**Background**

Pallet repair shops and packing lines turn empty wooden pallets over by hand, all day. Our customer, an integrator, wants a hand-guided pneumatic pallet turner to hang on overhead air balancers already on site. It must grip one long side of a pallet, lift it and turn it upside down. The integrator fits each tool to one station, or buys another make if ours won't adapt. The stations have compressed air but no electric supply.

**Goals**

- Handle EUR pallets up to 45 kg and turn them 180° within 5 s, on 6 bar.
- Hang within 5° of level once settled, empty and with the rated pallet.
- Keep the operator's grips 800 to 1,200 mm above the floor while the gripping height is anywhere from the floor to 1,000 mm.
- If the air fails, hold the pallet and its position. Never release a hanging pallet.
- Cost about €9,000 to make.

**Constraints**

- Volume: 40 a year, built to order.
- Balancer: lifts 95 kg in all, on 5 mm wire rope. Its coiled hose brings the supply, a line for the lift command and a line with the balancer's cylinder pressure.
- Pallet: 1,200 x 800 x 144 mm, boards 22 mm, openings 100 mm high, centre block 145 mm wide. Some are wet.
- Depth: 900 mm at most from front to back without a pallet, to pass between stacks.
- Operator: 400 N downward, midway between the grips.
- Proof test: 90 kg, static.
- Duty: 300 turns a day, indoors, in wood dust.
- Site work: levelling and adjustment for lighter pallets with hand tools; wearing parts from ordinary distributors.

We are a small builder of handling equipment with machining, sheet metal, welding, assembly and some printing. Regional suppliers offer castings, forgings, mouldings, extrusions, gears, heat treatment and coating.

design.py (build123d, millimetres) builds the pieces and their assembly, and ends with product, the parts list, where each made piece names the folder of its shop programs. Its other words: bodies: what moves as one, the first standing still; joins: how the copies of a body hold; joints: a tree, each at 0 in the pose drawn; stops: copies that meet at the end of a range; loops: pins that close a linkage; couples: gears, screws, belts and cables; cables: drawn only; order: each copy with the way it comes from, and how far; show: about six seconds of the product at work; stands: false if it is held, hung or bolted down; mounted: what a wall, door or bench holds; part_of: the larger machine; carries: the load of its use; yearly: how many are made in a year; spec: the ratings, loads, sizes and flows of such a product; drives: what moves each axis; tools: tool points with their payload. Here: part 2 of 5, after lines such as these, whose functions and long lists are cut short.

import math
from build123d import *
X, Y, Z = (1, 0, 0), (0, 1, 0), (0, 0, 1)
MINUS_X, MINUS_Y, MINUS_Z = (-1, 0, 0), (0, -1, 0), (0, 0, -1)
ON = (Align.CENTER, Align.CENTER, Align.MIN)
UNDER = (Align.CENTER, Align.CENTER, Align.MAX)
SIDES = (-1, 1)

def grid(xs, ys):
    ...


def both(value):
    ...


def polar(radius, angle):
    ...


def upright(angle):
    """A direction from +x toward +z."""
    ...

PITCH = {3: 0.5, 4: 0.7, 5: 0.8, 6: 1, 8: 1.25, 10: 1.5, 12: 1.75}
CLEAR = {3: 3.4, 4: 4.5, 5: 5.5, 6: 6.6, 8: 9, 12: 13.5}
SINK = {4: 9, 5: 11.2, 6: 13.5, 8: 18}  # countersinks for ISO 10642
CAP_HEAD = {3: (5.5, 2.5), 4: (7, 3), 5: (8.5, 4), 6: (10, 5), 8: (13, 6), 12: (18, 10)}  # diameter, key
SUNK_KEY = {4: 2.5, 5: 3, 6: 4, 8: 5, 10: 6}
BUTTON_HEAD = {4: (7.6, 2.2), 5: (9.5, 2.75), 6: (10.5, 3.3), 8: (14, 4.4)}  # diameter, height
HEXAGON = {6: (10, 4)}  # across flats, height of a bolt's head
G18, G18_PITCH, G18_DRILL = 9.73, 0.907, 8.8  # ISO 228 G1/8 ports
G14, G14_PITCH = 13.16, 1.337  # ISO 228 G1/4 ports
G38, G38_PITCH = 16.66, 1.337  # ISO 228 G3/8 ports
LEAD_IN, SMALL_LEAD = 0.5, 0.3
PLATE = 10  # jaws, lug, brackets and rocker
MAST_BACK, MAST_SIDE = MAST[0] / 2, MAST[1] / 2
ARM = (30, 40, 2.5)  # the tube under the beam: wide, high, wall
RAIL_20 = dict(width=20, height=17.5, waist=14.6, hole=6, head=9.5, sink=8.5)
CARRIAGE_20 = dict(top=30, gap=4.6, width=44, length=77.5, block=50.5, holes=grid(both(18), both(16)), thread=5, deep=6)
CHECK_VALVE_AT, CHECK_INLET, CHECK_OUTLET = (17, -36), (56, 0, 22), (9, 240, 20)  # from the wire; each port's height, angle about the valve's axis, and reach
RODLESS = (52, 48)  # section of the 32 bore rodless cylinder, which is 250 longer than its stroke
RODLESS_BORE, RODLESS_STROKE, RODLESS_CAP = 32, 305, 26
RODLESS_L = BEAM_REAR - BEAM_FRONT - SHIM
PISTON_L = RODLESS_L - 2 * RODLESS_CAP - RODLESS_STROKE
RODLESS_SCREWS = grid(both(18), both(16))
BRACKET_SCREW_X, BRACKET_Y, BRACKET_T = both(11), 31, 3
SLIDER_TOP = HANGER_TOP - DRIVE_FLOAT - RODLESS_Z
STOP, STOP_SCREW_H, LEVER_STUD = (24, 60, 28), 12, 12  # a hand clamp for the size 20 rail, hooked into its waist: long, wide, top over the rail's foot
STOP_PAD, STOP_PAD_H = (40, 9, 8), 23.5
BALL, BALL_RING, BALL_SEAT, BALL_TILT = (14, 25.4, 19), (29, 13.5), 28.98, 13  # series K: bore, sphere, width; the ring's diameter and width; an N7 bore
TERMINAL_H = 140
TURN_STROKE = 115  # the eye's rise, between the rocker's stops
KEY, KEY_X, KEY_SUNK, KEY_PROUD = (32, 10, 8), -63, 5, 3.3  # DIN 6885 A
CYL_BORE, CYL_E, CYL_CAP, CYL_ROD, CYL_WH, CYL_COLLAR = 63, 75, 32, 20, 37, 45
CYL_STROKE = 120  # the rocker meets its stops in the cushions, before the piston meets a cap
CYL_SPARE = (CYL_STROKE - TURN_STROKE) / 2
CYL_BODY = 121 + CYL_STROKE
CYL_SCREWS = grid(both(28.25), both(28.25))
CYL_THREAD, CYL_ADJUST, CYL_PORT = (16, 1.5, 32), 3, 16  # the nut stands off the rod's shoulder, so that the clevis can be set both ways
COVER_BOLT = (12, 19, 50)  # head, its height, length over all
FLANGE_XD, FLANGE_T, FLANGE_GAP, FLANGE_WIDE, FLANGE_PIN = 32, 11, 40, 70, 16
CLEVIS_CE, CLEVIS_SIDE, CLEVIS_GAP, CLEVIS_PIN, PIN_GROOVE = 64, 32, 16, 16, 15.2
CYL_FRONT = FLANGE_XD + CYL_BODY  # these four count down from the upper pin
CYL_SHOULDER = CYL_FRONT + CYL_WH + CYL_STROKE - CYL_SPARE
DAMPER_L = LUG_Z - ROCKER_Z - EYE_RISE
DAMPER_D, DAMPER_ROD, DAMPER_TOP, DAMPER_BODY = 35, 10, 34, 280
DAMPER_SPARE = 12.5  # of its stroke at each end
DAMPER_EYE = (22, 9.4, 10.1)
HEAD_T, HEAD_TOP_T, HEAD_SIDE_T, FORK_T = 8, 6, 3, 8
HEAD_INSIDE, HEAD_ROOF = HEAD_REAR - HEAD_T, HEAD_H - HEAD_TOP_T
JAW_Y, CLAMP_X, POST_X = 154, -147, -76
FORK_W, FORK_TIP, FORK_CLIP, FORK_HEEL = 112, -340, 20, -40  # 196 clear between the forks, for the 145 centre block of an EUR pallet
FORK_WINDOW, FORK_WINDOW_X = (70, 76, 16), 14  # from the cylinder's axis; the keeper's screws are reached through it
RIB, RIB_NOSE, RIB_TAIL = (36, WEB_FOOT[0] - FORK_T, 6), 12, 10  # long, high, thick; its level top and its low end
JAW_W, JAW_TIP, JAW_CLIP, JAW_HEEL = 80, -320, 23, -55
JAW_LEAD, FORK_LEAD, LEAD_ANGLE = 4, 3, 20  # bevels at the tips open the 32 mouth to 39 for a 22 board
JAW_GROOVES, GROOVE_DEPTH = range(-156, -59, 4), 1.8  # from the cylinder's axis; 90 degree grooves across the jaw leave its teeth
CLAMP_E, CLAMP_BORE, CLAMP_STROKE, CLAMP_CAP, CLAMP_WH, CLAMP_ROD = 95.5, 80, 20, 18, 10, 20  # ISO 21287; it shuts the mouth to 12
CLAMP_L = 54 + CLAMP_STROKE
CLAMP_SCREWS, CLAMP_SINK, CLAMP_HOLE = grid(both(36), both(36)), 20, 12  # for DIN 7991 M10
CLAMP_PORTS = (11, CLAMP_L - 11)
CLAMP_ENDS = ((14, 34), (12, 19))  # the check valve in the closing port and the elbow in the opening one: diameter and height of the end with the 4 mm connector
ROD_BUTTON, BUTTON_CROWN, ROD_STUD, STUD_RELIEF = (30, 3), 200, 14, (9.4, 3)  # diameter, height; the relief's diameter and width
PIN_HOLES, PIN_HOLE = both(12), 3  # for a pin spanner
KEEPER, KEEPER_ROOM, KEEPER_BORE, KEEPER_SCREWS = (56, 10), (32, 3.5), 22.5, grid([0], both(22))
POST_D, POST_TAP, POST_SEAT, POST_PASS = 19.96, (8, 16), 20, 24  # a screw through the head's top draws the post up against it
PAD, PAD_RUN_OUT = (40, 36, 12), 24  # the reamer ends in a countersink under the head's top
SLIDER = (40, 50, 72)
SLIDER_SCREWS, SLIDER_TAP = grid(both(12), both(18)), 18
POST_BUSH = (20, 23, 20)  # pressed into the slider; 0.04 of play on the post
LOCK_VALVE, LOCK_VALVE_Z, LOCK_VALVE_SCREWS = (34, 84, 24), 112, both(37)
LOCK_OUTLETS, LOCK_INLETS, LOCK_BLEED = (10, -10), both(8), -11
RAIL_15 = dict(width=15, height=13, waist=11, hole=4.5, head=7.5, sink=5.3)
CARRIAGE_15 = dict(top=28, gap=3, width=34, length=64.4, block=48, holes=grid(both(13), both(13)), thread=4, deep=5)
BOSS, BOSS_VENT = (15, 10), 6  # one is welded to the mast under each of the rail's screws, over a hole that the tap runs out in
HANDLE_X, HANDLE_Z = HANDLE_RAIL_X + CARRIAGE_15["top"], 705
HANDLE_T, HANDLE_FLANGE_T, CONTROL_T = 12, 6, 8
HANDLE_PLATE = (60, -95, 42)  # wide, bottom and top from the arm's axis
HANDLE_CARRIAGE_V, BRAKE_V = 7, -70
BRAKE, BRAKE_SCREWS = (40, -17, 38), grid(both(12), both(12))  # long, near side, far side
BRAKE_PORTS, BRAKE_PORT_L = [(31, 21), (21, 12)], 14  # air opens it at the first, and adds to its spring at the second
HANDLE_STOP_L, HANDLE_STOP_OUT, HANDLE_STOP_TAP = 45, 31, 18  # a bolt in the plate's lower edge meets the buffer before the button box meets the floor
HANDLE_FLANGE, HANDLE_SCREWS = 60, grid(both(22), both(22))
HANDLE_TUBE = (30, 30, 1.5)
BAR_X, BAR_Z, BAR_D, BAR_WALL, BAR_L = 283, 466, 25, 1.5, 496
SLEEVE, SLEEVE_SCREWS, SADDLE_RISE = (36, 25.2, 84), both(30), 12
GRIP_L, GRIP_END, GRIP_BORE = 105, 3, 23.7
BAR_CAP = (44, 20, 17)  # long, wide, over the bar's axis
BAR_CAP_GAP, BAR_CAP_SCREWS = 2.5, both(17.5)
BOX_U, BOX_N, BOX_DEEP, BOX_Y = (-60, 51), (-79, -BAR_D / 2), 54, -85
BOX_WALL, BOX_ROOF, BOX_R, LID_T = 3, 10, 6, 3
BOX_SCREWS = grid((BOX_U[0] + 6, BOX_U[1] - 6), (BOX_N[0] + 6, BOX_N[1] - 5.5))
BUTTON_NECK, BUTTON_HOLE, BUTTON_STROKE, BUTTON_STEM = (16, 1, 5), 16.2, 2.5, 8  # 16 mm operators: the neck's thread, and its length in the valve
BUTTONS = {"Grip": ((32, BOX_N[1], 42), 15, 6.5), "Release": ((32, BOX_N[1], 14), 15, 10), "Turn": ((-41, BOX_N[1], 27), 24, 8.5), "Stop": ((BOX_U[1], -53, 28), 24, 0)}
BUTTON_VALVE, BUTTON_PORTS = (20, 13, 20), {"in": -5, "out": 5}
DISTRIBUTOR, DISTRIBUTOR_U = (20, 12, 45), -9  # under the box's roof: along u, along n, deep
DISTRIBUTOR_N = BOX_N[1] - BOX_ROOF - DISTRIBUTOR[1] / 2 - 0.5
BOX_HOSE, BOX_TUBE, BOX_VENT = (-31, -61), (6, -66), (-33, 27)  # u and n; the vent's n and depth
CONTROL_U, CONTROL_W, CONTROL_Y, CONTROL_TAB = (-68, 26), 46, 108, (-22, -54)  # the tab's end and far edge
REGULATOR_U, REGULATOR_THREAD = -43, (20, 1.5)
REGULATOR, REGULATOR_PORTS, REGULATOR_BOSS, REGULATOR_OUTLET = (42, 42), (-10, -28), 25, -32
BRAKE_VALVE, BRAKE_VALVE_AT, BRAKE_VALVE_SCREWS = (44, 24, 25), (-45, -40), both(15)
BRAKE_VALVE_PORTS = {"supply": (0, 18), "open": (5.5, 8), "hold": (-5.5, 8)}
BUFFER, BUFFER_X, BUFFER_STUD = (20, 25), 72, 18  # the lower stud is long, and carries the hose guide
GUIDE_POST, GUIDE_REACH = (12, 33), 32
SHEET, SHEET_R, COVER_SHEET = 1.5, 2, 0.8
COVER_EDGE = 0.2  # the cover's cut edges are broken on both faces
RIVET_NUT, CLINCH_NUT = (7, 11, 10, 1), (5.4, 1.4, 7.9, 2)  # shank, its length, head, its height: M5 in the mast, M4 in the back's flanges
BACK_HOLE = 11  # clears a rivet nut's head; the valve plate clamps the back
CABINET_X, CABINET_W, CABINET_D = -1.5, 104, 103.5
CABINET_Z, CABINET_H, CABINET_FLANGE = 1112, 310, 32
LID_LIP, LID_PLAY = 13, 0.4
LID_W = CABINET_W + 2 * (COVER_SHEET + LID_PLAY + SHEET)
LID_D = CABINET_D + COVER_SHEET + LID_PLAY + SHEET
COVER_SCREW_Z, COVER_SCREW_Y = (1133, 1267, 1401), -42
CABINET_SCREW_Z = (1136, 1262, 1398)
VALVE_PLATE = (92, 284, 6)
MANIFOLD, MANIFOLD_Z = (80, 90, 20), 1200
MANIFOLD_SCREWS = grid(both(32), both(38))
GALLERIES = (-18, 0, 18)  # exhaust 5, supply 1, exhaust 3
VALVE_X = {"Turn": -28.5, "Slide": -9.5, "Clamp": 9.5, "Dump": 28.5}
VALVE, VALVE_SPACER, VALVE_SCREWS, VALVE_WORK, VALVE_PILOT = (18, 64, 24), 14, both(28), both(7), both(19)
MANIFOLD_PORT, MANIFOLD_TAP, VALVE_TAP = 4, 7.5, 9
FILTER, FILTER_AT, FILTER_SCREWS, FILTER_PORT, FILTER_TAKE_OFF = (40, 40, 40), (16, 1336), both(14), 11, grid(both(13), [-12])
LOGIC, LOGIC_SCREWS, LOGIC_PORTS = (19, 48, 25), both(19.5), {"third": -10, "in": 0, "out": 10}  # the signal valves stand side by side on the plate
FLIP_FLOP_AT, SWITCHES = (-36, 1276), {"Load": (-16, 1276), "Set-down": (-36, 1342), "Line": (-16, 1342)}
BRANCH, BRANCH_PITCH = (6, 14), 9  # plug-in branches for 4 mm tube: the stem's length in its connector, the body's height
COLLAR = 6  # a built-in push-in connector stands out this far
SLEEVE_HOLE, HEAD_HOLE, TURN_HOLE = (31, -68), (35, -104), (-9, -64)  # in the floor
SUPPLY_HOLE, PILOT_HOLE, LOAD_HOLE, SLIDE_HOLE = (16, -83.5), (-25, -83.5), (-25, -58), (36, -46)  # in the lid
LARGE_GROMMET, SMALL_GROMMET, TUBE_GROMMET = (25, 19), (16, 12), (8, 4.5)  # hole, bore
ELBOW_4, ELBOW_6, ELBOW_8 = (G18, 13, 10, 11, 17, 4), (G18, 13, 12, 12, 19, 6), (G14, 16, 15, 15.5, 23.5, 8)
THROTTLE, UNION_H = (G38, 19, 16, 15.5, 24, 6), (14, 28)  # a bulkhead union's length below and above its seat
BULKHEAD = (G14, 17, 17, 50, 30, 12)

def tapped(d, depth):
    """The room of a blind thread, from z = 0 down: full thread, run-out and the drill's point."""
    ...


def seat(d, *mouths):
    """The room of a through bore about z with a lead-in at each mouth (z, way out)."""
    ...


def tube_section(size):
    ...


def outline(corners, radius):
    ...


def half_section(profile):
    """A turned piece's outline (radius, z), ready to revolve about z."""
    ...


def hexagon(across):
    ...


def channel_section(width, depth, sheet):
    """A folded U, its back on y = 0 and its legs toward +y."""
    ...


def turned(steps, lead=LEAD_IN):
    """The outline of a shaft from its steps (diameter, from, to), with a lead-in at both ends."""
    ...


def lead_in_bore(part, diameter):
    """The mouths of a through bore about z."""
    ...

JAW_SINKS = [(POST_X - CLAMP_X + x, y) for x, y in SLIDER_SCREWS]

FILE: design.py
def make_fork_rib():
    """Doubles the front foot of a side or web, where the fork's bending enters the sheet."""
    length, high, thick = RIB
    with BuildPart() as rib:
        with BuildSketch():
            Polygon((0, 0), (length, 0), (length, RIB_TAIL), (RIB_NOSE, high), (0, high), align=None)
        extrude(amount=thick)
    return rib.part


def tine_outline(width, tip, heel, clip, radius):
    """A fork or jaw about its cylinder's axis, the corners of its tip clipped."""
    near = [(heel - CLAMP_X, -width / 2), (tip - CLAMP_X + clip, -width / 2), (tip - CLAMP_X, clip - width / 2)]
    return outline(near + [(x, -y) for x, y in reversed(near)], radius)


def make_fork():
    with BuildPart() as fork:
        extrude(tine_outline(FORK_W, FORK_TIP, FORK_HEEL, FORK_CLIP, 2), amount=FORK_T, dir=Z)
        split(bisect_by=Plane((FORK_TIP - CLAMP_X, 0, FORK_T - FORK_LEAD), z_dir=upright(LEAD_ANGLE - 90)))
        with BuildSketch():
            with Locations((FORK_WINDOW_X, 0)):
                RectangleRounded(*FORK_WINDOW)
        extrude(amount=FORK_T, mode=Mode.SUBTRACT)
        with Locations((POST_X - CLAMP_X, 0)):
            add(seat(POST_SEAT, (0, MINUS_Z)), mode=Mode.SUBTRACT)
    return fork.part


def make_jaw():
    with BuildPart() as jaw:
        extrude(tine_outline(JAW_W, JAW_TIP, JAW_HEEL, JAW_CLIP, 10), amount=PLATE, dir=Z)
        split(bisect_by=Plane((JAW_TIP - CLAMP_X, 0, JAW_LEAD), z_dir=upright(90 - LEAD_ANGLE)))
        with BuildSketch(Plane.XZ):
            with Locations(*[(x, 0) for x in JAW_GROOVES]):
                Polygon((-GROOVE_DEPTH, 0), (GROOVE_DEPTH, 0), (0, GROOVE_DEPTH), align=None)
        extrude(amount=JAW_W, both=True, mode=Mode.SUBTRACT)
        with Locations(*[Plane((x, y, 0), z_dir=MINUS_Z) for x, y in KEEPER_SCREWS]):
            CounterSinkHole(CLEAR[5] / 2, SINK[5] / 2, counter_sink_angle=90)
        with Locations((POST_X - CLAMP_X, 0)):
            Hole(POST_PASS / 2)
        with Locations(*[Plane((x, y, 0), z_dir=MINUS_Z) for x, y in JAW_SINKS]):
            CounterSinkHole(CLEAR[6] / 2, SINK[6] / 2, counter_sink_angle=90)
    return jaw.part


CROWN_RISE = BUTTON_CROWN - math.sqrt(BUTTON_CROWN ** 2 - (ROD_BUTTON[0] / 2) ** 2)


def make_rod_button():
    """Its crown on z = 0, its M12 stud toward +z."""
    (d, high), (neck, wide), end = ROD_BUTTON, STUD_RELIEF, ROD_BUTTON[1] + ROD_STUD
    with BuildPart() as button:
        with BuildSketch(Plane.XZ):
            with BuildLine():
                Polyline((d / 2, CROWN_RISE), (d / 2, high), (neck / 2, high), (neck / 2, high + wide), (6, high + wide), (6, end - 1), (5, end), (0, end), (0, 0))
                RadiusArc((d / 2, CROWN_RISE), (0, 0), BUTTON_CROWN)
            make_face()
        revolve(axis=Axis.Z)
        with Locations(*grid(PIN_HOLES, [0])):
            Hole(PIN_HOLE / 2)
    return button.part


def make_rod_keeper():
    """Lifts the jaw by the button's rim, with 0.5 of play along the rod and 1 across it."""
    with BuildPart() as keeper:
        revolve(half_section(turned([(KEEPER[0], 0, KEEPER[1])])), axis=Axis.Z)
        Cylinder(KEEPER_ROOM[0] / 2, KEEPER_ROOM[1], align=ON, mode=Mode.SUBTRACT)
        Hole(KEEPER_BORE / 2)
        with Locations(*KEEPER_SCREWS):
            Hole(5 / 2)
    return keeper.part


def make_post_pad():
    with BuildPart() as pad:
        Box(*PAD, align=ON)
        add(seat(POST_SEAT, (0, MINUS_Z)), mode=Mode.SUBTRACT)
        with Locations((0, 0, PAD[2])):
            Cone(POST_SEAT / 2, PAD_RUN_OUT / 2, (PAD_RUN_OUT - POST_SEAT) / 2, align=UNDER, mode=Mode.SUBTRACT)
    return pad.part


def make_guide_post():
    """A bought shaft, cut to length and tapped at its upper end."""
    with BuildPart() as post:
        revolve(half_section(turned([(POST_D, 0, HEAD_ROOF)])), axis=Axis.Z)
        with Locations((0, 0, HEAD_ROOF)):
            add(tapped(*POST_TAP), mode=Mode.SUBTRACT)
    return post.part


def make_jaw_slider():
    with BuildPart() as slider:
        Box(*SLIDER, align=ON)
        Hole(POST_BUSH[1] / 2)
        chamfer(lead_in_bore(slider, POST_BUSH[1]), LEAD_IN)
        with Locations(*[Plane((x, y, 0), z_dir=MINUS_Z) for x, y in SLIDER_SCREWS]):
            add(tapped(6, SLIDER_TAP), mode=Mode.SUBTRACT)
    return slider.part


# ================================================================ handle
HANDLE_SINKS = [(y, HANDLE_CARRIAGE_V + v) for v, y in CARRIAGE_15["holes"]] + [(y, BRAKE_V + v) for v, y in BRAKE_SCREWS]
HANDLE_ARM_X = HANDLE_X + HANDLE_T + HANDLE_FLANGE_T
ARM_L, DROP_L = BAR_X - HANDLE_ARM_X, HANDLE_Z - BAR_Z
BOX_CAP_TAP, BOX_LID_TAP = 4, 8
CONTROL_TAPS = [(u, 0) for u in BAR_CAP_SCREWS] + [(BRAKE_VALVE_AT[0] + u, BRAKE_VALVE_AT[1]) for u in BRAKE_VALVE_SCREWS]


def make_rail_boss():
    with BuildPart() as boss:
        Cylinder(BOSS[0] / 2, BOSS[1], align=ON)
        Hole(4 / 2)
    return boss.part


def make_handle_plate():
    wide, bottom, top = HANDLE_PLATE
    with BuildPart() as plate:
        with BuildSketch():
            with Locations((0, (bottom + top) / 2)):
                RectangleRounded(wide, top - bottom, 4)
        extrude(amount=HANDLE_T)
        with Locations(*[(y, v, HANDLE_T) for y, v in HANDLE_SINKS]):
            CounterSinkHole(CLEAR[4] / 2, SINK[4] / 2, counter_sink_angle=90)
        with Locations(*HANDLE_SCREWS):
            Hole(6 / 2)
        with Locations(Plane((0, bottom, HANDLE_T / 2), z_dir=MINUS_Y)):
            add(tapped(6, HANDLE_STOP_TAP), mode=Mode.SUBTRACT)
    return plate.part


def make_handle_flange():
    with BuildPart() as flange:
        with BuildSketch():
            RectangleRounded(HANDLE_FLANGE, HANDLE_FLANGE, 4)
            Circle(4, mode=Mode.SUBTRACT)  # vents the tube
        extrude(amount=HANDLE_FLANGE_T)
        with Locations(*HANDLE_SCREWS):
            Hole(CLEAR[6] / 2)
    return flange.part


def make_handle_arm():
    with BuildPart() as arm:
        extrude(tube_section(HANDLE_TUBE), amount=ARM_L + HANDLE_TUBE[0])
        split(bisect_by=Plane((0, 0, ARM_L), z_dir=(1, 0, -1)))
    return arm.part


def make_handle_drop():
    with BuildPart() as drop:
        extrude(Pos(0, 0, SADDLE_RISE) * tube_section(HANDLE_TUBE), amount=DROP_L + HANDLE_TUBE[0])
        split(bisect_by=Plane((0, 0, DROP_L), z_dir=(1, 0, -1)))
        Cylinder(SLEEVE[0] / 2, 2 * HANDLE_TUBE[1], rotation=(90, 0, 0), mode=Mode.SUBTRACT)  # the saddle for the sleeve
    return drop.part


def make_bar_sleeve():
    outside, bore, length = SLEEVE
    with BuildPart() as sleeve:
        revolve(half_section(turned([(outside, -length / 2, length / 2)])), axis=Axis.Z)
        Hole(bore / 2)
        chamfer(lead_in_bore(sleeve, bore), LEAD_IN)
        with Locations(*[Plane((0, 0, z), z_dir=X) for z in SLEEVE_SCREWS]):
            Cylinder(5 / 2, outside, align=ON, mode=Mode.SUBTRACT)
    return sleeve.part


def make_handlebar():
    with BuildPart() as bar:
        Cylinder(BAR_D / 2, BAR_L)
        Hole(BAR_D / 2 - BAR_WALL)
    return bar.part


def make_bar_cap():
    """Bridges the bar and stops short of the box, so that its screws squeeze."""
    length, wide, high = BAR_CAP
    foot = BAR_CAP_GAP - BAR_D / 2
    with BuildPart() as cap:
        with BuildSketch():
            with Locations((0, foot)):
                RectangleRounded(length, high - foot, 2, align=(Align.CENTER, Align.MIN))
            Circle(BAR_D / 2, mode=Mode.SUBTRACT)
            Rectangle(BAR_D, BAR_D, align=(Align.CENTER, Align.MAX), mode=Mode.SUBTRACT)
        extrude(amount=wide)
        with Locations(*[Plane((u, high, wide / 2), z_dir=Y) for u in BAR_CAP_SCREWS]):
            Hole(CLEAR[4] / 2)
    return cap.part


def box_outline():
    with BuildSketch() as shape:
        with Locations((BOX_U[0], BOX_N[0])):
            RectangleRounded(BOX_U[1] - BOX_U[0], BOX_N[1] - BOX_N[0], BOX_R, align=Align.MIN)
    return shape.sketch


def box_room():
    """The lower corners are left standing for the lid's screws."""
    left, right, low, high, corner = BOX_U[0] + BOX_WALL, BOX_U[1] - BOX_WALL, BOX_N[0] + BOX_WALL, BOX_N[1] - BOX_ROOF, 13
    return outline([(left + corner, low), (right - corner, low), (right, low + corner), (right, high), (left, high), (left, low + corner)], 6.5)


def in_roof(place):
    return place[1] == BOX_N[1]


def panel(place):
    """The thickness of the box's wall under a button."""
    return BOX_ROOF if in_roof(place) else BOX_WALL


def make_button_box():
    with BuildPart() as box:
        extrude(box_outline(), amount=BOX_DEEP)
        extrude(Pos(0, 0, BOX_WALL) * box_room(), amount=BOX_DEEP, dir=Z, mode=Mode.SUBTRACT)
        with Locations(*[(u, n, BOX_DEEP) for u, n in BOX_SCREWS]):
            add(tapped(4, BOX_LID_TAP), mode=Mode.SUBTRACT)
        for place, _, _ in BUTTONS.values():
            with Locations(Plane(place, z_dir=Y if in_roof(place) else X)):
                Cylinder(BUTTON_HOLE / 2, panel(place) + 1, align=UNDER, mode=Mode.SUBTRACT)
        with Locations(Plane((BOX_U[0], *BOX_VENT), z_dir=MINUS_X)):
            Cylinder(5 / 2, BOX_WALL + 1, align=UNDER, mode=Mode.SUBTRACT)
        with Locations((DISTRIBUTOR_U, DISTRIBUTOR_N)):
            Hole(CLEAR[4] / 2)
        with Locations(*[Plane((u, BOX_N[1], BOX_DEEP / 2), z_dir=Y) for u in BAR_CAP_SCREWS]):
            Cylinder(BOX_CAP_TAP / 2, BOX_ROOF, align=UNDER, mode=Mode.SUBTRACT)
        with Locations(BOX_HOSE):
            Hole(LARGE_GROMMET[0] / 2)
        with Locations(BOX_TUBE):
            Hole(TUBE_GROMMET[0] / 2)
    return box.part


def make_box_lid():
    with BuildPart() as lid:
        extrude(box_outline(), amount=LID_T)
        with Locations(*BOX_SCREWS):
            Hole(CLEAR[4] / 2)
    return lid.part


def make_control_bracket():
    (start, end), side, (tab, far) = CONTROL_U, CONTROL_W / 2, CONTROL_TAB
    with BuildPart() as bracket:
        extrude(outline([(start, far), (tab, far), (tab, -side), (end, -side), (end, side), (start, side)], 5), amount=CONTROL_T, dir=Z)
        with Locations((REGULATOR_U, 0)):
            Hole(REGULATOR_THREAD[0] / 2)
        with Locations(*CONTROL_TAPS):
            Hole(4 / 2)
    return bracket.part


def make_guide_pillar():
    with BuildPart() as pillar:
        revolve(half_section(turned([(GUIDE_POST[0], 0, GUIDE_POST[1])])), axis=Axis.Z)
        Hole(6 / 2)
    return pillar.part


def make_hose_guide():
    with BuildPart() as guide:
        with BuildSketch():
            SlotCenterPoint((GUIDE_REACH / 2, 0), (GUIDE_REACH, 0), 26)
        extrude(amount=SHEET)
        Hole(CLEAR[6] / 2)
        with Locations((GUIDE_REACH, 0)):
            Hole(SMALL_GROMMET[0] / 2)
    return guide.part


# ================================================================ cabinet
BACK_HOLES = [z - CABINET_Z for z in CABINET_SCREW_Z]
FLANGE_HOLES = [z - CABINET_Z for z in COVER_SCREW_Z]
FLANGE_HOLE_DEPTH = -MAST_SIDE - COVER_SCREW_Y
COVER_DEPTH = CABINET_D + COVER_SHEET - SHEET
COVER_H = CABINET_H + SHEET - 2.5
COVER_HOLE_DEPTH = COVER_SCREW_Y + MAST_SIDE + CABINET_D + COVER_SHEET
FLOOR_HOLES = [(SLEEVE_HOLE, LARGE_GROMMET[0]), (HEAD_HOLE, SMALL_GROMMET[0]), (TURN_HOLE, SMALL_GROMMET[0])]
LID_HOLES = [(SUPPLY_HOLE, 13.5), (PILOT_HOLE, 13.5), (LOAD_HOLE, 13.5), (SLIDE_HOLE, SMALL_GROMMET[0])]
VALVE_PLATE_Z = CABINET_Z + CABINET_H / 2
VALVE_PLATE_TAPS = ([(x, MANIFOLD_Z + v - VALVE_PLATE_Z) for x, v in MANIFOLD_SCREWS]
                    + [(FILTER_AT[0] + x, FILTER_AT[1] - VALVE_PLATE_Z) for x in FILTER_SCREWS])
LOGIC_TAPS = [(x, z + v - VALVE_PLATE_Z) for x, z in (FLIP_FLOP_AT, *SWITCHES.values()) for v in LOGIC_SCREWS]
MANIFOLD_PORTS = grid(VALVE_X.values(), GALLERIES)
MANIFOLD_TAPS = grid(VALVE_X.values(), VALVE_SCREWS)


def in_cabinet(place):
    """A place in the floor or lid, measured from the middle of the cabinet's back."""
    return (place[0] - CABINET_X, place[1] + MAST_SIDE)


def make_cabinet_back():
    with BuildPart() as back:
        extrude(channel_section(CABINET_W, CABINET_FLANGE, SHEET), amount=CABINET_H)
        with Locations(*[Plane((CABINET_X, 0, z), z_dir=Y) for z in BACK_HOLES]):
            Hole(BACK_HOLE / 2)
        with Locations(*[Plane((0, FLANGE_HOLE_DEPTH, z), z_dir=X) for z in FLANGE_HOLES]):
            Hole(CLINCH_NUT[0] / 2)
    return back.part


def make_cabinet_floor():
    with BuildPart() as floor:
        with BuildSketch():
            RectangleRounded(CABINET_W - 0.4, CABINET_D - 0.2, 3, align=(Align.CENTER, Align.MAX))
            for place, d in FLOOR_HOLES:
                with Locations(in_cabinet(place)):
                    Circle(d / 2, mode=Mode.SUBTRACT)
        extrude(amount=SHEET)
    return floor.part


def make_cabinet_lid():
    """A tray with lips on three sides, drawn lips up; the corners are left open."""
    bend = SHEET + SHEET_R
    with BuildPart() as lid:
        with BuildSketch(Plane.XZ):
            add(channel_section(LID_W, LID_LIP, SHEET))
        extrude(amount=LID_D - bend)
        with BuildSketch(Plane.YZ):
            add(channel_section(2 * LID_D, LID_LIP, SHEET))
            Rectangle(LID_D, LID_LIP, align=Align.MIN, mode=Mode.SUBTRACT)
        extrude(amount=LID_W / 2 - bend, both=True)
        for place, d in LID_HOLES:
            x, y = in_cabinet(place)
            with Locations((-x, y)):
                Hole(d / 2)
    return lid.part


def make_cabinet_cover():
    with BuildPart() as cover:
        extrude(channel_section(CABINET_W + 2 * COVER_SHEET, COVER_DEPTH, COVER_SHEET), amount=COVER_H)
        rim = [edge for face in cover.faces().filter_by(Plane.XY) + cover.faces().group_by(Axis.Y)[-1] for edge in face.edges()]
        chamfer([edge for edge in rim if edge.length > 2 * COVER_SHEET], COVER_EDGE)
        with Locations(*[Plane((0, COVER_HOLE_DEPTH, z + SHEET), z_dir=X) for z in FLANGE_HOLES]):
            Hole(CLEAR[5] / 2)
    return cover.part


def make_valve_plate():
    with BuildPart() as plate:
        with BuildSketch():
            RectangleRounded(VALVE_PLATE[0], VALVE_PLATE[1], 4)
        extrude(amount=VALVE_PLATE[2])
        with Locations(*[(0, z - VALVE_PLATE_Z) for z in CABINET_SCREW_Z]):
            Hole(CLEAR[5] / 2)
        with Locations(*VALVE_PLATE_TAPS):
            Hole(4 / 2)
        with Locations(*LOGIC_TAPS):
            Hole(3 / 2)
    return plate.part


def make_manifold():
    """Three galleries run across it; each valve stands on a port to each of them, and the dump valve feeds the middle one."""
    wide, high, thick = MANIFOLD
    with BuildPart() as manifold:
        Box(wide, high, thick, align=ON)
        with Locations(*[Plane((0, v, thick / 2), z_dir=X) for v in GALLERIES]):
            Hole(G18_DRILL / 2)
        with Locations(*[Plane((side * wide / 2, v, thick / 2), z_dir=(side, 0, 0)) for side in SIDES for v in GALLERIES]):
            Cylinder(G18 / 2, MANIFOLD_TAP, align=UNDER, mode=Mode.SUBTRACT)
        with Locations(*[(x, v, thick) for x, v in MANIFOLD_PORTS]):
            Cylinder(MANIFOLD_PORT / 2, thick / 2, align=UNDER, mode=Mode.SUBTRACT)
        with Locations(*[(x, v, thick) for x, v in MANIFOLD_TAPS]):
            add(tapped(3, VALVE_TAP), mode=Mode.SUBTRACT)
        with Locations(*MANIFOLD_SCREWS):
            Hole(CLEAR[4] / 2)
    return manifold.part


# ================================================================ bought: fasteners
def shank(d, length):
    lead = 0.6 * PITCH[d]
    return [(0, -length), (d / 2 - lead, -length), (d / 2, lead - length)]


def make_cap_screw(d, length):
    head, key = CAP_HEAD[d]
    with BuildPart() as screw:
        revolve(half_section(shank(d, length) + [(d / 2, 0), (head / 2, 0), (head / 2, 0.9 * d), (head / 2 - 0.1 * d, d), (0, d)]), axis=Axis.Z)
        extrude(Pos(0, 0, d) * hexagon(key), amount=-0.55 * d, mode=Mode.SUBTRACT)
    return screw.part


def make_sunk_screw(d, length, head=None):
    """ISO 10642, unless the head's diameter is given."""
    rim = (head or 2.24 * d) / 2
    with BuildPart() as screw:
        revolve(half_section(shank(d, length) + [(d / 2, d / 2 - rim), (rim, 0), (0, 0)]), axis=Axis.Z)
        extrude(hexagon(SUNK_KEY[d]), amount=-0.44 * d, mode=Mode.SUBTRACT)
    return screw.part


def make_button_screw(d, length):
    head, high = BUTTON_HEAD[d]
    with BuildPart() as screw:
        with BuildSketch(Plane.XZ):
            with BuildLine():
                Polyline((0.4 * d, high), (0, high), *shank(d, length), (d / 2, 0), (head / 2, 0), (head / 2, 0.15 * high))
                RadiusArc((0.4 * d, high), (head / 2, 0.15 * high), 0.6 * head)
            make_face()
        revolve(axis=Axis.Z)
        extrude(Pos(0, 0, high) * hexagon(SUNK_KEY[d]), amount=-0.6 * high, mode=Mode.SUBTRACT)
    return screw.part


def make_bolt(d, length):
    across, high = HEXAGON[d]
    with BuildPart() as bolt:
        revolve(half_section(shank(d, length) + [(d / 2, 0), (0, 0)]), axis=Axis.Z)
        extrude(hexagon(across), amount=high)
    return bolt.part


def make_set_screw(d, length):
    with BuildPart() as screw:
        revolve(half_section(shank(d, length) + [(d / 2, 0), (0, 0)]), axis=Axis.Z)
        extrude(hexagon(d / 2), amount=-d / 2, mode=Mode.SUBTRACT)
    return screw.part


def make_insert_nut(d, shank_d, shank_l, head_d, head_l):
    """A rivet nut or a clinch nut: its head stands on z = 0, its shank is in the hole."""
    with BuildPart() as nut:
        Cylinder(head_d / 2, head_l, align=ON)
        Cylinder(shank_d / 2, shank_l, align=UNDER)
        Hole(d / 2)
    return nut.part


def make_nut(d, across, high):
    with BuildPart() as nut:
        extrude(hexagon(across), amount=high)
        Hole(d / 2)
    return nut.part


def make_shoulder_screw():  # ISO 7379, 10 x 10, M8
    with BuildPart() as screw:
        revolve(half_section(shank(8, 13) + [(4, 0), (5, 0), (5, 10), (8, 10), (8, 16.4), (7.4, 17), (0, 17)]), axis=Axis.Z)
        extrude(Pos(0, 0, 17) * hexagon(5), amount=-4, mode=Mode.SUBTRACT)
    return screw.part


def make_clevis_pin(d, grip, groove):
    """The head bears on z = 0; the groove takes a DIN 471 circlip."""
    end = -grip - 3.5
    with BuildPart() as pin:
        revolve(half_section([(0, end), (d / 2 - 0.5, end), (d / 2, end + 0.5), (d / 2, -grip - 1.2), (groove / 2, -grip - 1.2), (groove / 2, -grip - 0.1),
                              (d / 2, -grip - 0.1), (d / 2, 0), (d / 2 + 3, 0), (d / 2 + 3, 3), (0, 3)]), axis=Axis.Z)
    return pin.part


def make_circlip(groove):
    with BuildPart() as clip:
        with BuildSketch():
            with Locations((0, -0.6)):
                Circle(groove / 2 + 2.8)
            Circle(groove / 2, mode=Mode.SUBTRACT)
            Rectangle(3, groove, align=(Align.CENTER, Align.MAX), mode=Mode.SUBTRACT)
        extrude(amount=1)
    return clip.part


def make_spring_pin(d, length):
    with BuildPart() as pin:
        Cylinder(d / 2, length)
        chamfer(pin.edges().filter_by(GeomType.CIRCLE), 0.4)
        Hole(0.3 * d)
        Box(d, 0.8, length, align=(Align.MIN, Align.CENTER, Align.CENTER), mode=Mode.SUBTRACT)
    return pin.part


def make_key():
    with BuildPart() as key:
        with BuildSketch():
            SlotOverall(KEY[0], KEY[1])
        extrude(amount=KEY[2])
    return key.part


# ================================================================ bought: bearings and guides
def bearing_sizes(size):
    """Pitch radius, ball radius, and the radii of the two rings' shoulders."""
    bore, outside, _ = size
    pitch, ball = (bore + outside) / 4, 0.15 * (outside - bore)
    return pitch, ball, pitch - 0.6 * ball, pitch + 0.6 * ball


def make_inner_ring(size):
    pitch, ball, shoulder, _ = bearing_sizes(size)
    with BuildPart() as ring:
        Cylinder(shoulder, size[2], align=ON)
        Hole(size[0] / 2)
        with Locations((0, 0, size[2] / 2)):
            Torus(pitch, ball + 0.02, mode=Mode.SUBTRACT)  # raceway
    return ring.part

def make_outer_ring(size):
    """With its two seals, which lie below the ring's faces; the row of balls is drawn as one ring"""
    (_, outside, wide), (pitch, ball, inner, shoulder) = size, bearing_sizes(size)
    lip = inner + 0.05
    with BuildPart() as ring:
        revolve(half_section([(lip, 0.6), (shoulder, 0.6), (shoulder, 0), (outside / 2, 0), (outside / 2, wide), (shoulder, wide), (shoulder, wide - 0.6), (lip, wide - 0.6),
                              (lip, wide - 1.8), (shoulder, wide - 1.8), (shoulder, 1.8), (lip, 1.8)]), axis=Axis.Z)
        with Locations((0, 0, wide / 2)):
            Torus(pitch, ball)
    return ring.part


def make_ring(bore, outside, length):
    with BuildPart() as ring:
        Cylinder(outside / 2, length, align=ON)
        Hole(bore / 2)
    return ring.part


def make_flanged_bush(size):
    bore, outside, length, flange, wall = size
    with BuildPart() as bush:
        Cylinder(outside / 2, length - wall, align=UNDER)
        Cylinder(flange / 2, wall, align=ON)
        Hole(bore / 2)
    return bush.part


def rail_section(rail, play=0):
    w, n, h = rail["width"] / 2 + play, rail["waist"] / 2 + play, rail["height"]
    right = [(w, 0), (w, 0.45 * h), (n, 0.58 * h), (n, 0.68 * h), (w, 0.8 * h), (w, 0.95 * h + play), (w - 0.05 * h, h + play)]
    with BuildSketch(Plane.YZ) as section:
        Polygon(*right, *[(-y, z) for y, z in reversed(right)], align=None)
    return section.sketch


def make_swivel_ball():
    bore, sphere, wide = BALL
    with BuildPart() as ball:
        Sphere(sphere / 2)
        Box(sphere + 1, sphere + 1, wide, mode=Mode.INTERSECT)
        Hole(bore / 2)
    return ball.part


def make_swivel_ring():
    with BuildPart() as ring:
        Cylinder(BALL_RING[0] / 2, BALL_RING[1])
        Sphere(BALL[1] / 2 + 0.04, mode=Mode.SUBTRACT)
    return ring.part


def make_rail(rail, length, holes):
    with BuildPart() as bar:
        extrude(rail_section(rail), amount=length / 2, both=True)
        with Locations(*[(x, 0, rail["height"]) for x in holes]):
            CounterBoreHole(rail["hole"] / 2, rail["head"] / 2, rail["sink"])
    return bar.part


def make_carriage(size, rail):
    """With a grease nipple in its +x end."""
    high = size["top"] - size["gap"]
    with BuildPart() as carriage:
        with Locations((0, 0, size["gap"])):
            Box(size["block"], size["width"], high, align=ON)
            Box(size["length"], size["width"] - 1.4, high - 1.4, align=ON)  # end caps with wipers
        with Locations(Plane((size["length"] / 2, 0, size["top"] - 6.5), z_dir=X)):
            add(extrude(hexagon(6), amount=3, mode=Mode.PRIVATE))
            Cylinder(2, 7, align=ON)
        extrude(rail_section(rail, 0.1), amount=size["length"], both=True, mode=Mode.SUBTRACT)
        with Locations(*[(x, y, size["top"]) for x, y in size["holes"]]):
            Cylinder(size["thread"] / 2, size["deep"], align=UNDER, mode=Mode.SUBTRACT)
    return carriage.part


def make_rail_brake():
    length, near, far = BRAKE
    top, gap = CARRIAGE_15["top"], CARRIAGE_15["gap"]
    with BuildPart() as brake:
        with Locations((0, -far, gap)):
            Box(length, far - near, top - gap, align=(Align.CENTER, Align.MIN, Align.MIN))
        chamfer(brake.edges().filter_by(Axis.X), 1)
        Box(length, RAIL_15["width"] - 0.04, RAIL_15["height"] + 1, align=ON, mode=Mode.SUBTRACT)  # the sprung jaws lie on the rail's flanks
        with Locations(*[(x, y, top) for x, y in BRAKE_SCREWS]):
            Cylinder(4 / 2, 5, align=UNDER, mode=Mode.SUBTRACT)
        with Locations(*[Plane((-length / 2, -y, z), z_dir=MINUS_X) for y, z in BRAKE_PORTS]):
            add(connector(4, BRAKE_PORT_L))
    return brake.part


def make_buffer(stud_length):
    with BuildPart() as buffer:
        Cone(BUFFER[0] / 2, BUFFER[0] / 2 - 3, BUFFER[1], align=ON)
        fillet(buffer.edges().group_by(Axis.Z)[-1], 1.5)
        Cylinder(6 / 2, stud_length, align=UNDER)
    return buffer.part


def make_slide_stop():
    """Its jaws are drawn shut on the rail."""
    length, wide, top = STOP
    with BuildPart() as stop:
        with Locations((0, 0, top)):
            Box(length, wide, top - CARRIAGE_20["gap"], align=UNDER)
        chamfer(stop.edges().filter_by(Axis.X), 1)
        extrude(rail_section(RAIL_20), amount=length, both=True, mode=Mode.SUBTRACT)
        with Locations(Plane((0, -wide / 2, STOP_SCREW_H), z_dir=MINUS_Y)):
            Cylinder(6 / 2, LEVER_STUD + 3, align=UNDER, mode=Mode.SUBTRACT)
    return stop.part


def make_stop_pad():
    with BuildPart() as pad:
        Box(*STOP_PAD, align=ON)
    return pad.part


def make_clamp_lever():
    with BuildPart() as lever:
        Cylinder(6 / 2, LEVER_STUD, align=UNDER)
        Cylinder(6.5, 15, align=ON)
        with Locations((0, 0, 11)):
            Box(20, 9, 6, align=(Align.MIN, Align.CENTER, Align.CENTER))
        with Locations((20, 0, 11)):
            Sphere(7.5)
    return lever.part


def make_wire_terminal():
    """Swaged on the balancer's 5 mm wire rope, with an M12 socket below."""
    with BuildPart() as terminal:
        revolve(half_section([(0, 22), (6, 22), (6, 0), (10, 0), (10, 30), (8, 34), (8, 104), (5, 124), (2.5, 126), (2.5, TERMINAL_H), (0, TERMINAL_H)]), axis=Axis.Z)
        with Locations(*[(0, side * 14, 12) for side in SIDES]):
            Box(20, 11, 14, mode=Mode.SUBTRACT)  # spanner flats
    return terminal.part


def make_terminal_boot():
    with BuildPart() as boot:
        revolve(half_section([(7.6, 36), (11, 36), (13, 70), (16, 78), (15, 88), (10, 102), (7.6, 102)]), axis=Axis.Z)  # stretched on
    return boot.part


def make_grip():
    with BuildPart() as grip:
        with BuildSketch(Plane.XZ):
            with BuildLine():
                Polyline((17, 5), (19.5, 4), (19.5, 0), (GRIP_BORE / 2, 0), (GRIP_BORE / 2, GRIP_L - GRIP_END), (0, GRIP_L - GRIP_END), (0, GRIP_L), (16, GRIP_L), (18, GRIP_L - 2), (18, GRIP_L - 5))
                Spline((17, 5), (16.5, 16), (19, 52), (16.5, GRIP_L - 16), (18, GRIP_L - 5))
            make_face()
        revolve(axis=Axis.Z)
    return grip.part


def make_tube_plug():
    with BuildPart() as plug:
        with BuildSketch():
            RectangleRounded(ARM[0], ARM[1], 2 * ARM[2])
        extrude(amount=-3)
        with BuildSketch():
            RectangleRounded(ARM[0] - 2 * ARM[2], ARM[1] - 2 * ARM[2], ARM[2])
            RectangleRounded(ARM[0] - 4 * ARM[2], ARM[1] - 4 * ARM[2], 1, mode=Mode.SUBTRACT)
        extrude(amount=12)
    return plug.part


# ================================================================ bought: cylinders
def make_cylinder_barrel():
    """The turn cylinder is drawn along z from its upper pin."""
    with BuildPart() as barrel:
        with BuildSketch(Plane.XY.offset(FLANGE_XD + CYL_CAP)):
            RectangleRounded(CYL_E - 2, CYL_E - 2, 8)
            with PolarLocations(CYL_E / 2 - 1, 4):
                with Locations(*[(0, y) for y in both(17)]):
                    Rectangle(5, 4.5, mode=Mode.SUBTRACT)  # sensor slots
            Circle(CYL_BORE / 2, mode=Mode.SUBTRACT)
            with Locations(*CYL_SCREWS):
                Circle(6 / 2, mode=Mode.SUBTRACT)
        extrude(amount=CYL_BODY - 2 * CYL_CAP)
    return barrel.part


def cylinder_cap(rod):
    """Its mounting face on z = 0, the port toward -y."""
    with BuildPart() as cap:
        with BuildSketch():
            RectangleRounded(CYL_E, CYL_E, 6.5)
        extrude(amount=-CYL_CAP)
        with Locations(*CYL_SCREWS):
            CounterBoreHole(CLEAR[6] / 2, COVER_BOLT[0] / 2 + 0.1, COVER_BOLT[1])
        with Locations(Plane((0, -CYL_E / 2, -CYL_PORT), z_dir=MINUS_Y)):
            Cylinder(G38 / 2, 10, align=UNDER, mode=Mode.SUBTRACT)
            Cylinder(3, CYL_E / 2, align=UNDER, mode=Mode.SUBTRACT)
        Cylinder(12, 2 * CYL_CAP, mode=Mode.SUBTRACT)
        Cylinder(CYL_COLLAR / 2, 27 if rod else 4, align=ON)
        Cylinder(12, 8, align=UNDER)
        with Locations(Plane((16, -CYL_E / 2, -CYL_CAP + 6), z_dir=MINUS_Y)):
            Cylinder(3, 2, align=UNDER, mode=Mode.SUBTRACT)  # cushion needle
        if rod:
            Hole(CYL_ROD / 2 + 0.05)
    return cap.part


def make_cover_bolt():
    """Draws a cap onto the barrel; the M8 thread in its head takes the mounting."""
    head, high, length = COVER_BOLT
    with BuildPart() as bolt:
        revolve(half_section(shank(6, length) + [(3, -high), (head / 2, -high), (head / 2, 0), (4, 0), (4, -16), (0, -16)]), axis=Axis.Z)
    return bolt.part


def make_cylinder_rod():
    piston, face = CYL_BODY - 2 * CYL_CAP - CYL_STROKE, CYL_FRONT - CYL_CAP - CYL_SPARE
    with BuildPart() as rod:
        with Locations((0, 0, face)):
            Cylinder(CYL_BORE / 2 - 0.05, piston, align=UNDER)
            Cylinder(CYL_ROD / 2, CYL_SHOULDER - face, align=ON)
        with Locations((0, 0, CYL_SHOULDER)):
            Cylinder(CYL_THREAD[0] / 2, CYL_THREAD[2], align=ON)
            with Locations(*[(0, y) for y in both(13.5)]):
                Box(CYL_ROD, 10, 7, align=UNDER, mode=Mode.SUBTRACT)
    return rod.part


def make_swivel_flange():
    with BuildPart() as flange:
        with BuildSketch(Plane.XY.offset(FLANGE_XD)):
            RectangleRounded(CYL_E, CYL_E, 6.5)
        extrude(amount=-FLANGE_T)
        with BuildSketch(Plane.YZ):
            Circle(FLANGE_PIN)
            Rectangle(2 * FLANGE_PIN, FLANGE_XD - FLANGE_T, align=(Align.CENTER, Align.MIN))
            Circle(FLANGE_PIN / 2 + 0.02, mode=Mode.SUBTRACT)
        extrude(amount=FLANGE_WIDE / 2, both=True)
        Box(FLANGE_GAP, CYL_E, 2 * (FLANGE_XD - FLANGE_T), mode=Mode.SUBTRACT)
        with Locations((0, 0, FLANGE_XD)):
            Cylinder(CYL_COLLAR / 2 + 0.05, 4.5, align=UNDER, mode=Mode.SUBTRACT)
        with Locations(*CYL_SCREWS):
            Hole(CLEAR[8] / 2)
    return flange.part


def make_rod_clevis():
    """About its pin, which lies along x; the socket is toward -z."""
    with BuildPart() as clevis:
        with Locations((0, 0, 19)):
            Box(CLEVIS_SIDE, CLEVIS_SIDE, 59, align=UNDER)
        fillet(clevis.edges().filter_by(Axis.X).group_by(Axis.Z)[-1], 12)
        with Locations((0, 0, -CLEVIS_CE)):
            Cylinder(13, CLEVIS_CE - 40, align=ON)
            Cylinder(CYL_THREAD[0] / 2, CLEVIS_CE, align=ON, mode=Mode.SUBTRACT)
        Box(CLEVIS_GAP, CLEVIS_SIDE, 2 * CLEVIS_SIDE, mode=Mode.SUBTRACT)
        Cylinder(CLEVIS_PIN / 2 + 0.02, CLEVIS_SIDE, rotation=(0, 90, 0), mode=Mode.SUBTRACT)
    return clevis.part


def make_damper_body():
    """Along z from its upper eye, whose hole lies along x."""
    outside, wide, bore = DAMPER_EYE
    r, end = DAMPER_D / 2, DAMPER_TOP + DAMPER_BODY
    floor = end - 40 - TURN_STROKE - 2 * DAMPER_SPARE
    with BuildPart() as body:
        revolve(half_section([(0, 8), (4.5, 8), (4.5, 18), (10, 20), (10, DAMPER_TOP), (r - 1, DAMPER_TOP), (r, DAMPER_TOP + 1), (r, DAMPER_TOP + 22), (r - 0.5, DAMPER_TOP + 22.5),
                              (r, DAMPER_TOP + 23), (r, end - 1), (r - 1, end), (DAMPER_ROD / 2 + 0.05, end), (DAMPER_ROD / 2 + 0.05, end - 20), (14, end - 20),
                              (14, floor), (0, floor)]), axis=Axis.Z)
        Cylinder(outside / 2, wide, rotation=(0, 90, 0))
        Cylinder(bore / 2, outside, rotation=(0, 90, 0), mode=Mode.SUBTRACT)
    return body.part


def make_damper_rod():
    outside, wide, bore = DAMPER_EYE
    piston = DAMPER_TOP + DAMPER_BODY - 40 - TURN_STROKE - DAMPER_SPARE
    with BuildPart() as rod:
        revolve(half_section([(0, piston), (13.95, piston), (13.95, piston + 20), (DAMPER_ROD / 2, piston + 20), (DAMPER_ROD / 2, DAMPER_L - 34), (7, DAMPER_L - 34),
                              (7, DAMPER_L - 24), (4.5, DAMPER_L - 21), (4.5, DAMPER_L - 8), (0, DAMPER_L - 8)]), axis=Axis.Z)
        with Locations((0, 0, DAMPER_L)):
            Cylinder(outside / 2, wide, rotation=(0, 90, 0))
            Cylinder(bore / 2, outside, rotation=(0, 90, 0), mode=Mode.SUBTRACT)
    return rod.part


def make_clamp_body():
    """Its rear face on z = 0, the rod toward +z, the ports toward +x."""
    with BuildPart() as body:
        with BuildSketch():
            RectangleRounded(CLAMP_E, CLAMP_E, 10)
            with PolarLocations(CLAMP_E / 2, 4):
                with Locations(*[(0, y) for y in both(24)]):
                    Rectangle(7, 5.5, mode=Mode.SUBTRACT)  # sensor slots
        extrude(amount=CLAMP_L)
        with Locations((0, 0, CLAMP_CAP)):
            Cylinder(CLAMP_BORE / 2, CLAMP_L - 2 * CLAMP_CAP, align=ON, mode=Mode.SUBTRACT)
            Cylinder(CLAMP_ROD / 2 + 0.05, CLAMP_L, align=ON, mode=Mode.SUBTRACT)
        with Locations(*CLAMP_SCREWS):
            Cylinder(10 / 2, 20, align=ON, mode=Mode.SUBTRACT)
        for z in CLAMP_PORTS:
            with Locations(Plane((CLAMP_E / 2, 0, z), z_dir=X)):
                Cylinder(G18 / 2, 7.5, align=UNDER, mode=Mode.SUBTRACT)
                Cylinder(2, 20, align=UNDER, mode=Mode.SUBTRACT)
            with Locations((CLAMP_E / 2 - 18, 0, (z + CLAMP_L / 2) / 2)):
                Cylinder(2.5, abs(z - CLAMP_L / 2) + 5, mode=Mode.SUBTRACT)
    return body.part


def make_clamp_rod():
    with BuildPart() as rod:
        with Locations((0, 0, CLAMP_CAP)):
            Cylinder(CLAMP_BORE / 2 - 0.05, CLAMP_L - 2 * CLAMP_CAP - CLAMP_STROKE, align=ON)
            Cylinder(CLAMP_ROD / 2, CLAMP_L + CLAMP_WH - CLAMP_CAP, align=ON)
        with Locations((0, 0, CLAMP_L + CLAMP_WH)):
            Cylinder(12 / 2, 20, align=UNDER, mode=Mode.SUBTRACT)
            with Locations(*[(x, 0) for x in both(13.5)]):
                Box(10, CLAMP_ROD, CLAMP_WH - 2, align=UNDER, mode=Mode.SUBTRACT)
    return rod.part


def make_rodless_barrel():
    with BuildPart() as barrel:
        with BuildSketch():
            RectangleRounded(*RODLESS, 3)
            Circle(RODLESS_BORE / 2, mode=Mode.SUBTRACT)
            Rectangle(6.2, RODLESS[1], align=(Align.CENTER, Align.MIN), mode=Mode.SUBTRACT)  # the slot that the bands seal
            with Locations(*[(x, -RODLESS[1] / 2) for x in both(14)]):
                Rectangle(5, 7, mode=Mode.SUBTRACT)
        extrude(amount=RODLESS_L / 2 - RODLESS_CAP, both=True)
    return barrel.part


def rodless_cap(ports):
    """Its outer face on z = 0; the rear cap has both ports in its underside."""
    with BuildPart() as cap:
        with BuildSketch():
            RectangleRounded(*RODLESS, 3)
        extrude(amount=-RODLESS_CAP)
        with Locations(*RODLESS_SCREWS):
            Cylinder(6 / 2, 12, align=UNDER, mode=Mode.SUBTRACT)
        for x in ports:
            with Locations(Plane((x, -RODLESS[1] / 2, -RODLESS_CAP / 2), z_dir=MINUS_Y)):
                Cylinder(G18 / 2, 7.5, align=UNDER, mode=Mode.SUBTRACT)
    return cap.part


def make_rodless_slider():
    top = SLIDER_TOP
    with BuildPart() as slider:
        Cylinder(RODLESS_BORE / 2 - 0.05, PISTON_L, rotation=(0, 90, 0))
        Box(80, 6, top - 1, align=ON)
        with Locations((0, 0, top)):
            Box(110, 28, top - RODLESS[1] / 2 - 0.2, align=UNDER)
            with Locations(*[(x, 0) for x in BRACKET_SCREW_X]):
                Cylinder(5 / 2, 10, align=UNDER, mode=Mode.SUBTRACT)
    return slider.part


# ================================================================ bought: valves, fittings and hose holders
def connector(tube, high=COLLAR, grip=False):
    """A push-in connector that is built into a valve, standing on z = 0; one that takes a fitting's stem is drawn gripping it."""
    with BuildPart() as collar:
        Cylinder(tube / 2 + 2.2, high, align=ON)
        Cylinder(tube / 2 + (0 if grip else 0.1), high, align=ON, mode=Mode.SUBTRACT)
    return collar.part


def make_elbow(size, thread=6, bore=None, needle=False):
    """Seats on z = 0; the tube goes in from +x. A flow control has its needle on top."""
    d, across, body, high, reach, tube = size
    with BuildPart() as elbow:
        Cylinder(d / 2, thread, align=UNDER)
        extrude(hexagon(across), amount=5)
        Cylinder(body / 2 - 0.3, high + body / 2 + 0.5, align=ON)
        fillet(elbow.edges().group_by(Axis.Z)[-1], body / 4)
        if needle:
            Cylinder(2.5, high + body / 2 + 5, align=ON)
        with Locations(Plane((0, 0, high), z_dir=X)):
            Cylinder(body / 2 - 0.8, reach - 2.5, align=ON)
            Cylinder(tube / 2 + 1.5, reach, align=ON)
            Cylinder(tube / 2 + 0.1, reach, align=ON, mode=Mode.SUBTRACT)
        with Locations((0, 0, high)):
            Cylinder((bore or tube - 1.2) / 2, high + thread, align=UNDER, mode=Mode.SUBTRACT)
    return elbow.part


def make_clamp_fitting(k):
    """A 6 mm elbow with a 4 mm connector on its end. In the closing port it is a check valve: the connector is its pilot, and a pin lets the air out by hand."""
    d, high = CLAMP_ENDS[k]
    start = ELBOW_6[3] + 3.5
    with BuildPart() as fitting:
        add(make_elbow(ELBOW_6))
        with Locations((0, 0, start)):
            Cylinder(d / 2, high - start, align=ON)
        with Locations((0, 0, high)):
            add(connector(4))
        if k == 0:
            with Locations(Plane((0, 0, high - 8), z_dir=MINUS_X)):
                Cylinder(2, d / 2 + 3, align=ON)
    return fitting.part


def make_bulkhead_union():
    with BuildPart() as union:
        Cylinder(G14 / 2, UNION_H[0], align=UNDER)
        extrude(hexagon(BULKHEAD[1]), amount=7)
        Cylinder(7, UNION_H[1], align=ON)
        Hole(4 / 2)
    return union.part


def make_branch(ways):
    """Its stem is plugged into a connector below z = 0; its outlets stand side by side along x."""
    stem, high = BRANCH
    with BuildPart() as branch:
        Cylinder(4 / 2, stem, align=UNDER)
        Cylinder(4, high, align=ON)
        with BuildSketch(Plane.XY.offset(high)):
            SlotOverall(ways * BRANCH_PITCH + 1, BRANCH_PITCH + 1)
        extrude(amount=-high / 2)
        with Locations((0, 0, high)), GridLocations(BRANCH_PITCH, 0, ways, 1):
            add(connector(4))
    return branch.part


def make_check_valve():
    """Stands on an M8 stud; the air comes in at the top from +x and leaves at the foot, forward and away from the beam."""
    with BuildPart() as valve:
        Cylinder(8 / 2, 9, align=UNDER)
        extrude(hexagon(17), amount=4)
        Cylinder(8.2, CHECK_INLET[0] + 9, align=ON)
        fillet(valve.edges().group_by(Axis.Z)[-1], 5)
        extrude(Pos(0, 0, 26) * hexagon(18), amount=14)
        for z, angle, reach in (CHECK_INLET, CHECK_OUTLET):
            with Locations(Plane((0, 0, z), z_dir=(*polar(1, angle), 0))):
                Cylinder(7.5, reach, align=ON)
                Cylinder(6.1, reach, align=ON, mode=Mode.SUBTRACT)
        with Locations((0, 0, CHECK_OUTLET[0])):
            Cylinder(4, CHECK_INLET[0] - CHECK_OUTLET[0], align=ON, mode=Mode.SUBTRACT)
    return valve.part


def valve_block(size, screws, screw, ports):
    """A valve's body on its mounting face, with its screw holes and its push-in connectors (x, y, tube) in front."""
    with BuildPart() as valve:
        Box(*size, align=ON)
        chamfer(valve.edges().filter_by(Axis.Z), 1)
        for x, y, tube in ports:
            with Locations((x, y, size[2])):
                add(connector(tube))
        with Locations(*screws):
            Hole(CLEAR[screw] / 2)
    return valve.part


def make_spool_valve(taps=False):
    """On its spacer, which holds two pilot check valves, or has a 4 mm tap of a working line in each end."""
    wide, long, high = VALVE
    with BuildPart() as valve:
        add(valve_block((wide, long, high + VALVE_SPACER), [(0, v) for v in VALVE_SCREWS], 3, [(0, v, 6) for v in VALVE_WORK] + [(0, v, 4) for v in VALVE_PILOT]))
        if taps:
            with Locations(*[Plane((0, side * long / 2, VALVE_SPACER / 2), z_dir=(0, side, 0)) for side in SIDES]):
                add(connector(4, grip=True))
    return valve.part


def make_dump_valve():
    """Takes the supply in front; its outlet and exhaust lie in its foot."""
    return valve_block(VALVE, [(0, v) for v in VALVE_SCREWS], 3, [(0, VALVE_WORK[1], 6), (0, VALVE_PILOT[0], 4)])


def make_logic_valve(knob):
    """The third port is where a pressure switch senses, and the flip-flop's second outlet. Both vent through the lower end."""
    with BuildPart() as valve:
        add(valve_block(LOGIC, [(0, v) for v in LOGIC_SCREWS], 3, [(0, v, 4) for v in LOGIC_PORTS.values()]))
        with Locations(*[Plane((x, -LOGIC[1] / 2, LOGIC[2] / 2), z_dir=MINUS_Y) for x in both(5)]):
            Cylinder(1.5, 8, align=UNDER, mode=Mode.SUBTRACT)
        if knob:
            with Locations(Plane((0, LOGIC[1] / 2, LOGIC[2] / 2), z_dir=Y)):
                Cylinder(7, 12, align=ON)
    return valve.part


def make_filter_regulator():
    with BuildPart() as regulator:
        add(valve_block(FILTER, [(x, 0) for x in FILTER_SCREWS], 4, [(x, v, 4) for x, v in FILTER_TAKE_OFF]))
        for d, v in ((G14, FILTER_PORT), (G18, -FILTER_PORT)):
            with Locations((0, v, FILTER[2])):
                Cylinder(d / 2, 9, align=UNDER, mode=Mode.SUBTRACT)
        with Locations(Plane((0, FILTER[1] / 2, FILTER[2] / 2), z_dir=Y)):
            Cylinder(14, 32, align=ON)  # knob
        with Locations(Plane((0, -FILTER[1] / 2, FILTER[2] / 2), z_dir=MINUS_Y)):
            Cylinder(16, 44, align=ON)  # bowl
            Cylinder(4, 54, align=ON)  # drain
    return regulator.part


def make_lock_valve():
    with BuildPart() as valve:
        add(valve_block(LOCK_VALVE, [(0, y) for y in LOCK_VALVE_SCREWS], 4, [(0, y, 6) for y in LOCK_INLETS]))
        with Locations(*[Plane((v, side * LOCK_VALVE[1] / 2, LOCK_VALVE[2] / 2), z_dir=(0, side, 0)) for side in SIDES for v in LOCK_OUTLETS]):
            add(connector(6))
        with Locations((LOCK_BLEED, 0, LOCK_VALVE[2])):
            Cylinder(3.5, 4, align=ON)  # lets the trapped air out
    return valve.part


BRAKE_BUTTON = (10, 5, 12, 4)  # diameter, height over the valve; its collar inside, and that collar's depth


def make_brake_valve():
    d, _, collar, deep = BRAKE_BUTTON
    with BuildPart() as valve:
        add(valve_block(BRAKE_VALVE, [(u, 0) for u in BRAKE_VALVE_SCREWS], 4, []))
        with Locations((0, 0, BRAKE_VALVE[2])):
            Cylinder(d / 2 + 0.05, deep, align=UNDER, mode=Mode.SUBTRACT)
        with Locations((0, 0, BRAKE_VALVE[2] - deep)):
            Cylinder(collar / 2 + 0.1, BUTTON_STROKE + 1, align=UNDER, mode=Mode.SUBTRACT)
        with Locations(*[Plane((-BRAKE_VALVE[0] / 2, y, z), z_dir=MINUS_X) for y, z in BRAKE_VALVE_PORTS.values()]):
            add(connector(4))
        with Locations(*[Plane((BRAKE_VALVE[0] / 2, y, BRAKE_VALVE[2] / 2), z_dir=X) for y in both(7)]):
            Cylinder(1.5, 8, align=UNDER, mode=Mode.SUBTRACT)  # exhausts
    return valve.part


def make_brake_button():
    d, high, collar, deep = BRAKE_BUTTON
    with BuildPart() as button:
        revolve(half_section(turned([(collar, -deep - 1, -deep), (d, -deep, high)], SMALL_LEAD)), axis=Axis.Z)
    return button.part


def make_lift_regulator():
    """Its neck screws up into the bracket; supply and exhaust lie toward -y, the outlet toward the mast."""
    with BuildPart() as regulator:
        Cylinder(REGULATOR[0] / 2, REGULATOR[1], align=UNDER)
        fillet(regulator.edges().group_by(Axis.Z)[0], 3)
        Cylinder(REGULATOR_THREAD[0] / 2, CONTROL_T + 2, align=ON)
        Cylinder(4, CONTROL_T + 14, align=ON)
        with Locations(*[Plane((0, -REGULATOR_BOSS, z), z_dir=MINUS_Y) for z in REGULATOR_PORTS]):
            Cylinder(7.5, 8, align=UNDER)
            Cylinder(G18 / 2, 7, align=UNDER, mode=Mode.SUBTRACT)
        with Locations(Plane((COLLAR - REGULATOR_BOSS, 0, REGULATOR_OUTLET), z_dir=MINUS_X)):
            add(connector(4))
    return regulator.part


def make_regulator_knob():
    with BuildPart() as knob:
        Cylinder(19, 22, align=ON)
        fillet(knob.edges().group_by(Axis.Z)[-1], 4)
        Cylinder(3.95, 12, align=ON, mode=Mode.SUBTRACT)  # pushed onto the splined spindle
        with PolarLocations(20, 12):
            Cylinder(2, 16, align=ON, mode=Mode.SUBTRACT)
    return knob.part


STEM_COLLAR = (9.5, 1)  # keeps a button in its bezel


def make_button_valve():
    """Hangs behind the panel at z = 0, drawn up by the bezel's neck."""
    (wide, thick, long), (neck, _, inside) = BUTTON_VALVE, BUTTON_NECK
    with BuildPart() as valve:
        Cylinder(neck / 2 + 1.5, inside + 1.5, align=UNDER)
        with Locations((0, 0, -long)):
            Box(wide, thick, long - inside - 1.5, align=ON)
        Cylinder(neck / 2, inside + 0.5, align=UNDER, mode=Mode.SUBTRACT)
        Cylinder(STEM_COLLAR[0] / 2 + 0.25, inside + STEM_COLLAR[1] + BUTTON_STROKE + 0.5, align=UNDER, mode=Mode.SUBTRACT)
        with Locations(*[Plane((u, 0, -long), z_dir=MINUS_Z) for u in BUTTON_PORTS.values()]):
            add(connector(4))
        with Locations(Plane((0, thick / 2, 5 - long), z_dir=Y)):
            Cylinder(1.5, thick / 2, align=UNDER, mode=Mode.SUBTRACT)  # exhaust
    return valve.part


def make_bezel(name):
    """Stands on the panel at z = 0; its guard rises round the cap."""
    place, cap, guard = BUTTONS[name]
    with BuildPart() as bezel:
        Cylinder(BUTTON_NECK[0] / 2, panel(place) + BUTTON_NECK[2], align=UNDER)
        Cylinder(cap / 2 + (2.5 if guard else 0), max(guard, 1), align=ON)
        with Locations((0, 0, 1)):
            Cylinder(cap / 2 + 0.3, guard + 1, align=ON, mode=Mode.SUBTRACT)
        Hole(BUTTON_STEM / 2 + 0.05)
    return bezel.part


def make_button(name):
    """Drawn out, one stroke over the floor of its bezel."""
    place, cap, _ = BUTTONS[name]
    end, under = -panel(place) - BUTTON_NECK[2], 1 + BUTTON_STROKE
    with BuildPart() as button:
        revolve(half_section([(0, end - STEM_COLLAR[1]), (STEM_COLLAR[0] / 2, end - STEM_COLLAR[1]), (STEM_COLLAR[0] / 2, end), (BUTTON_STEM / 2, end),
                              (BUTTON_STEM / 2, under), (cap / 2, under), (cap / 2, under + 4), (0, under + 4)]), axis=Axis.Z)
        fillet(button.edges().group_by(Axis.Z)[-1], 2)
    return button.part
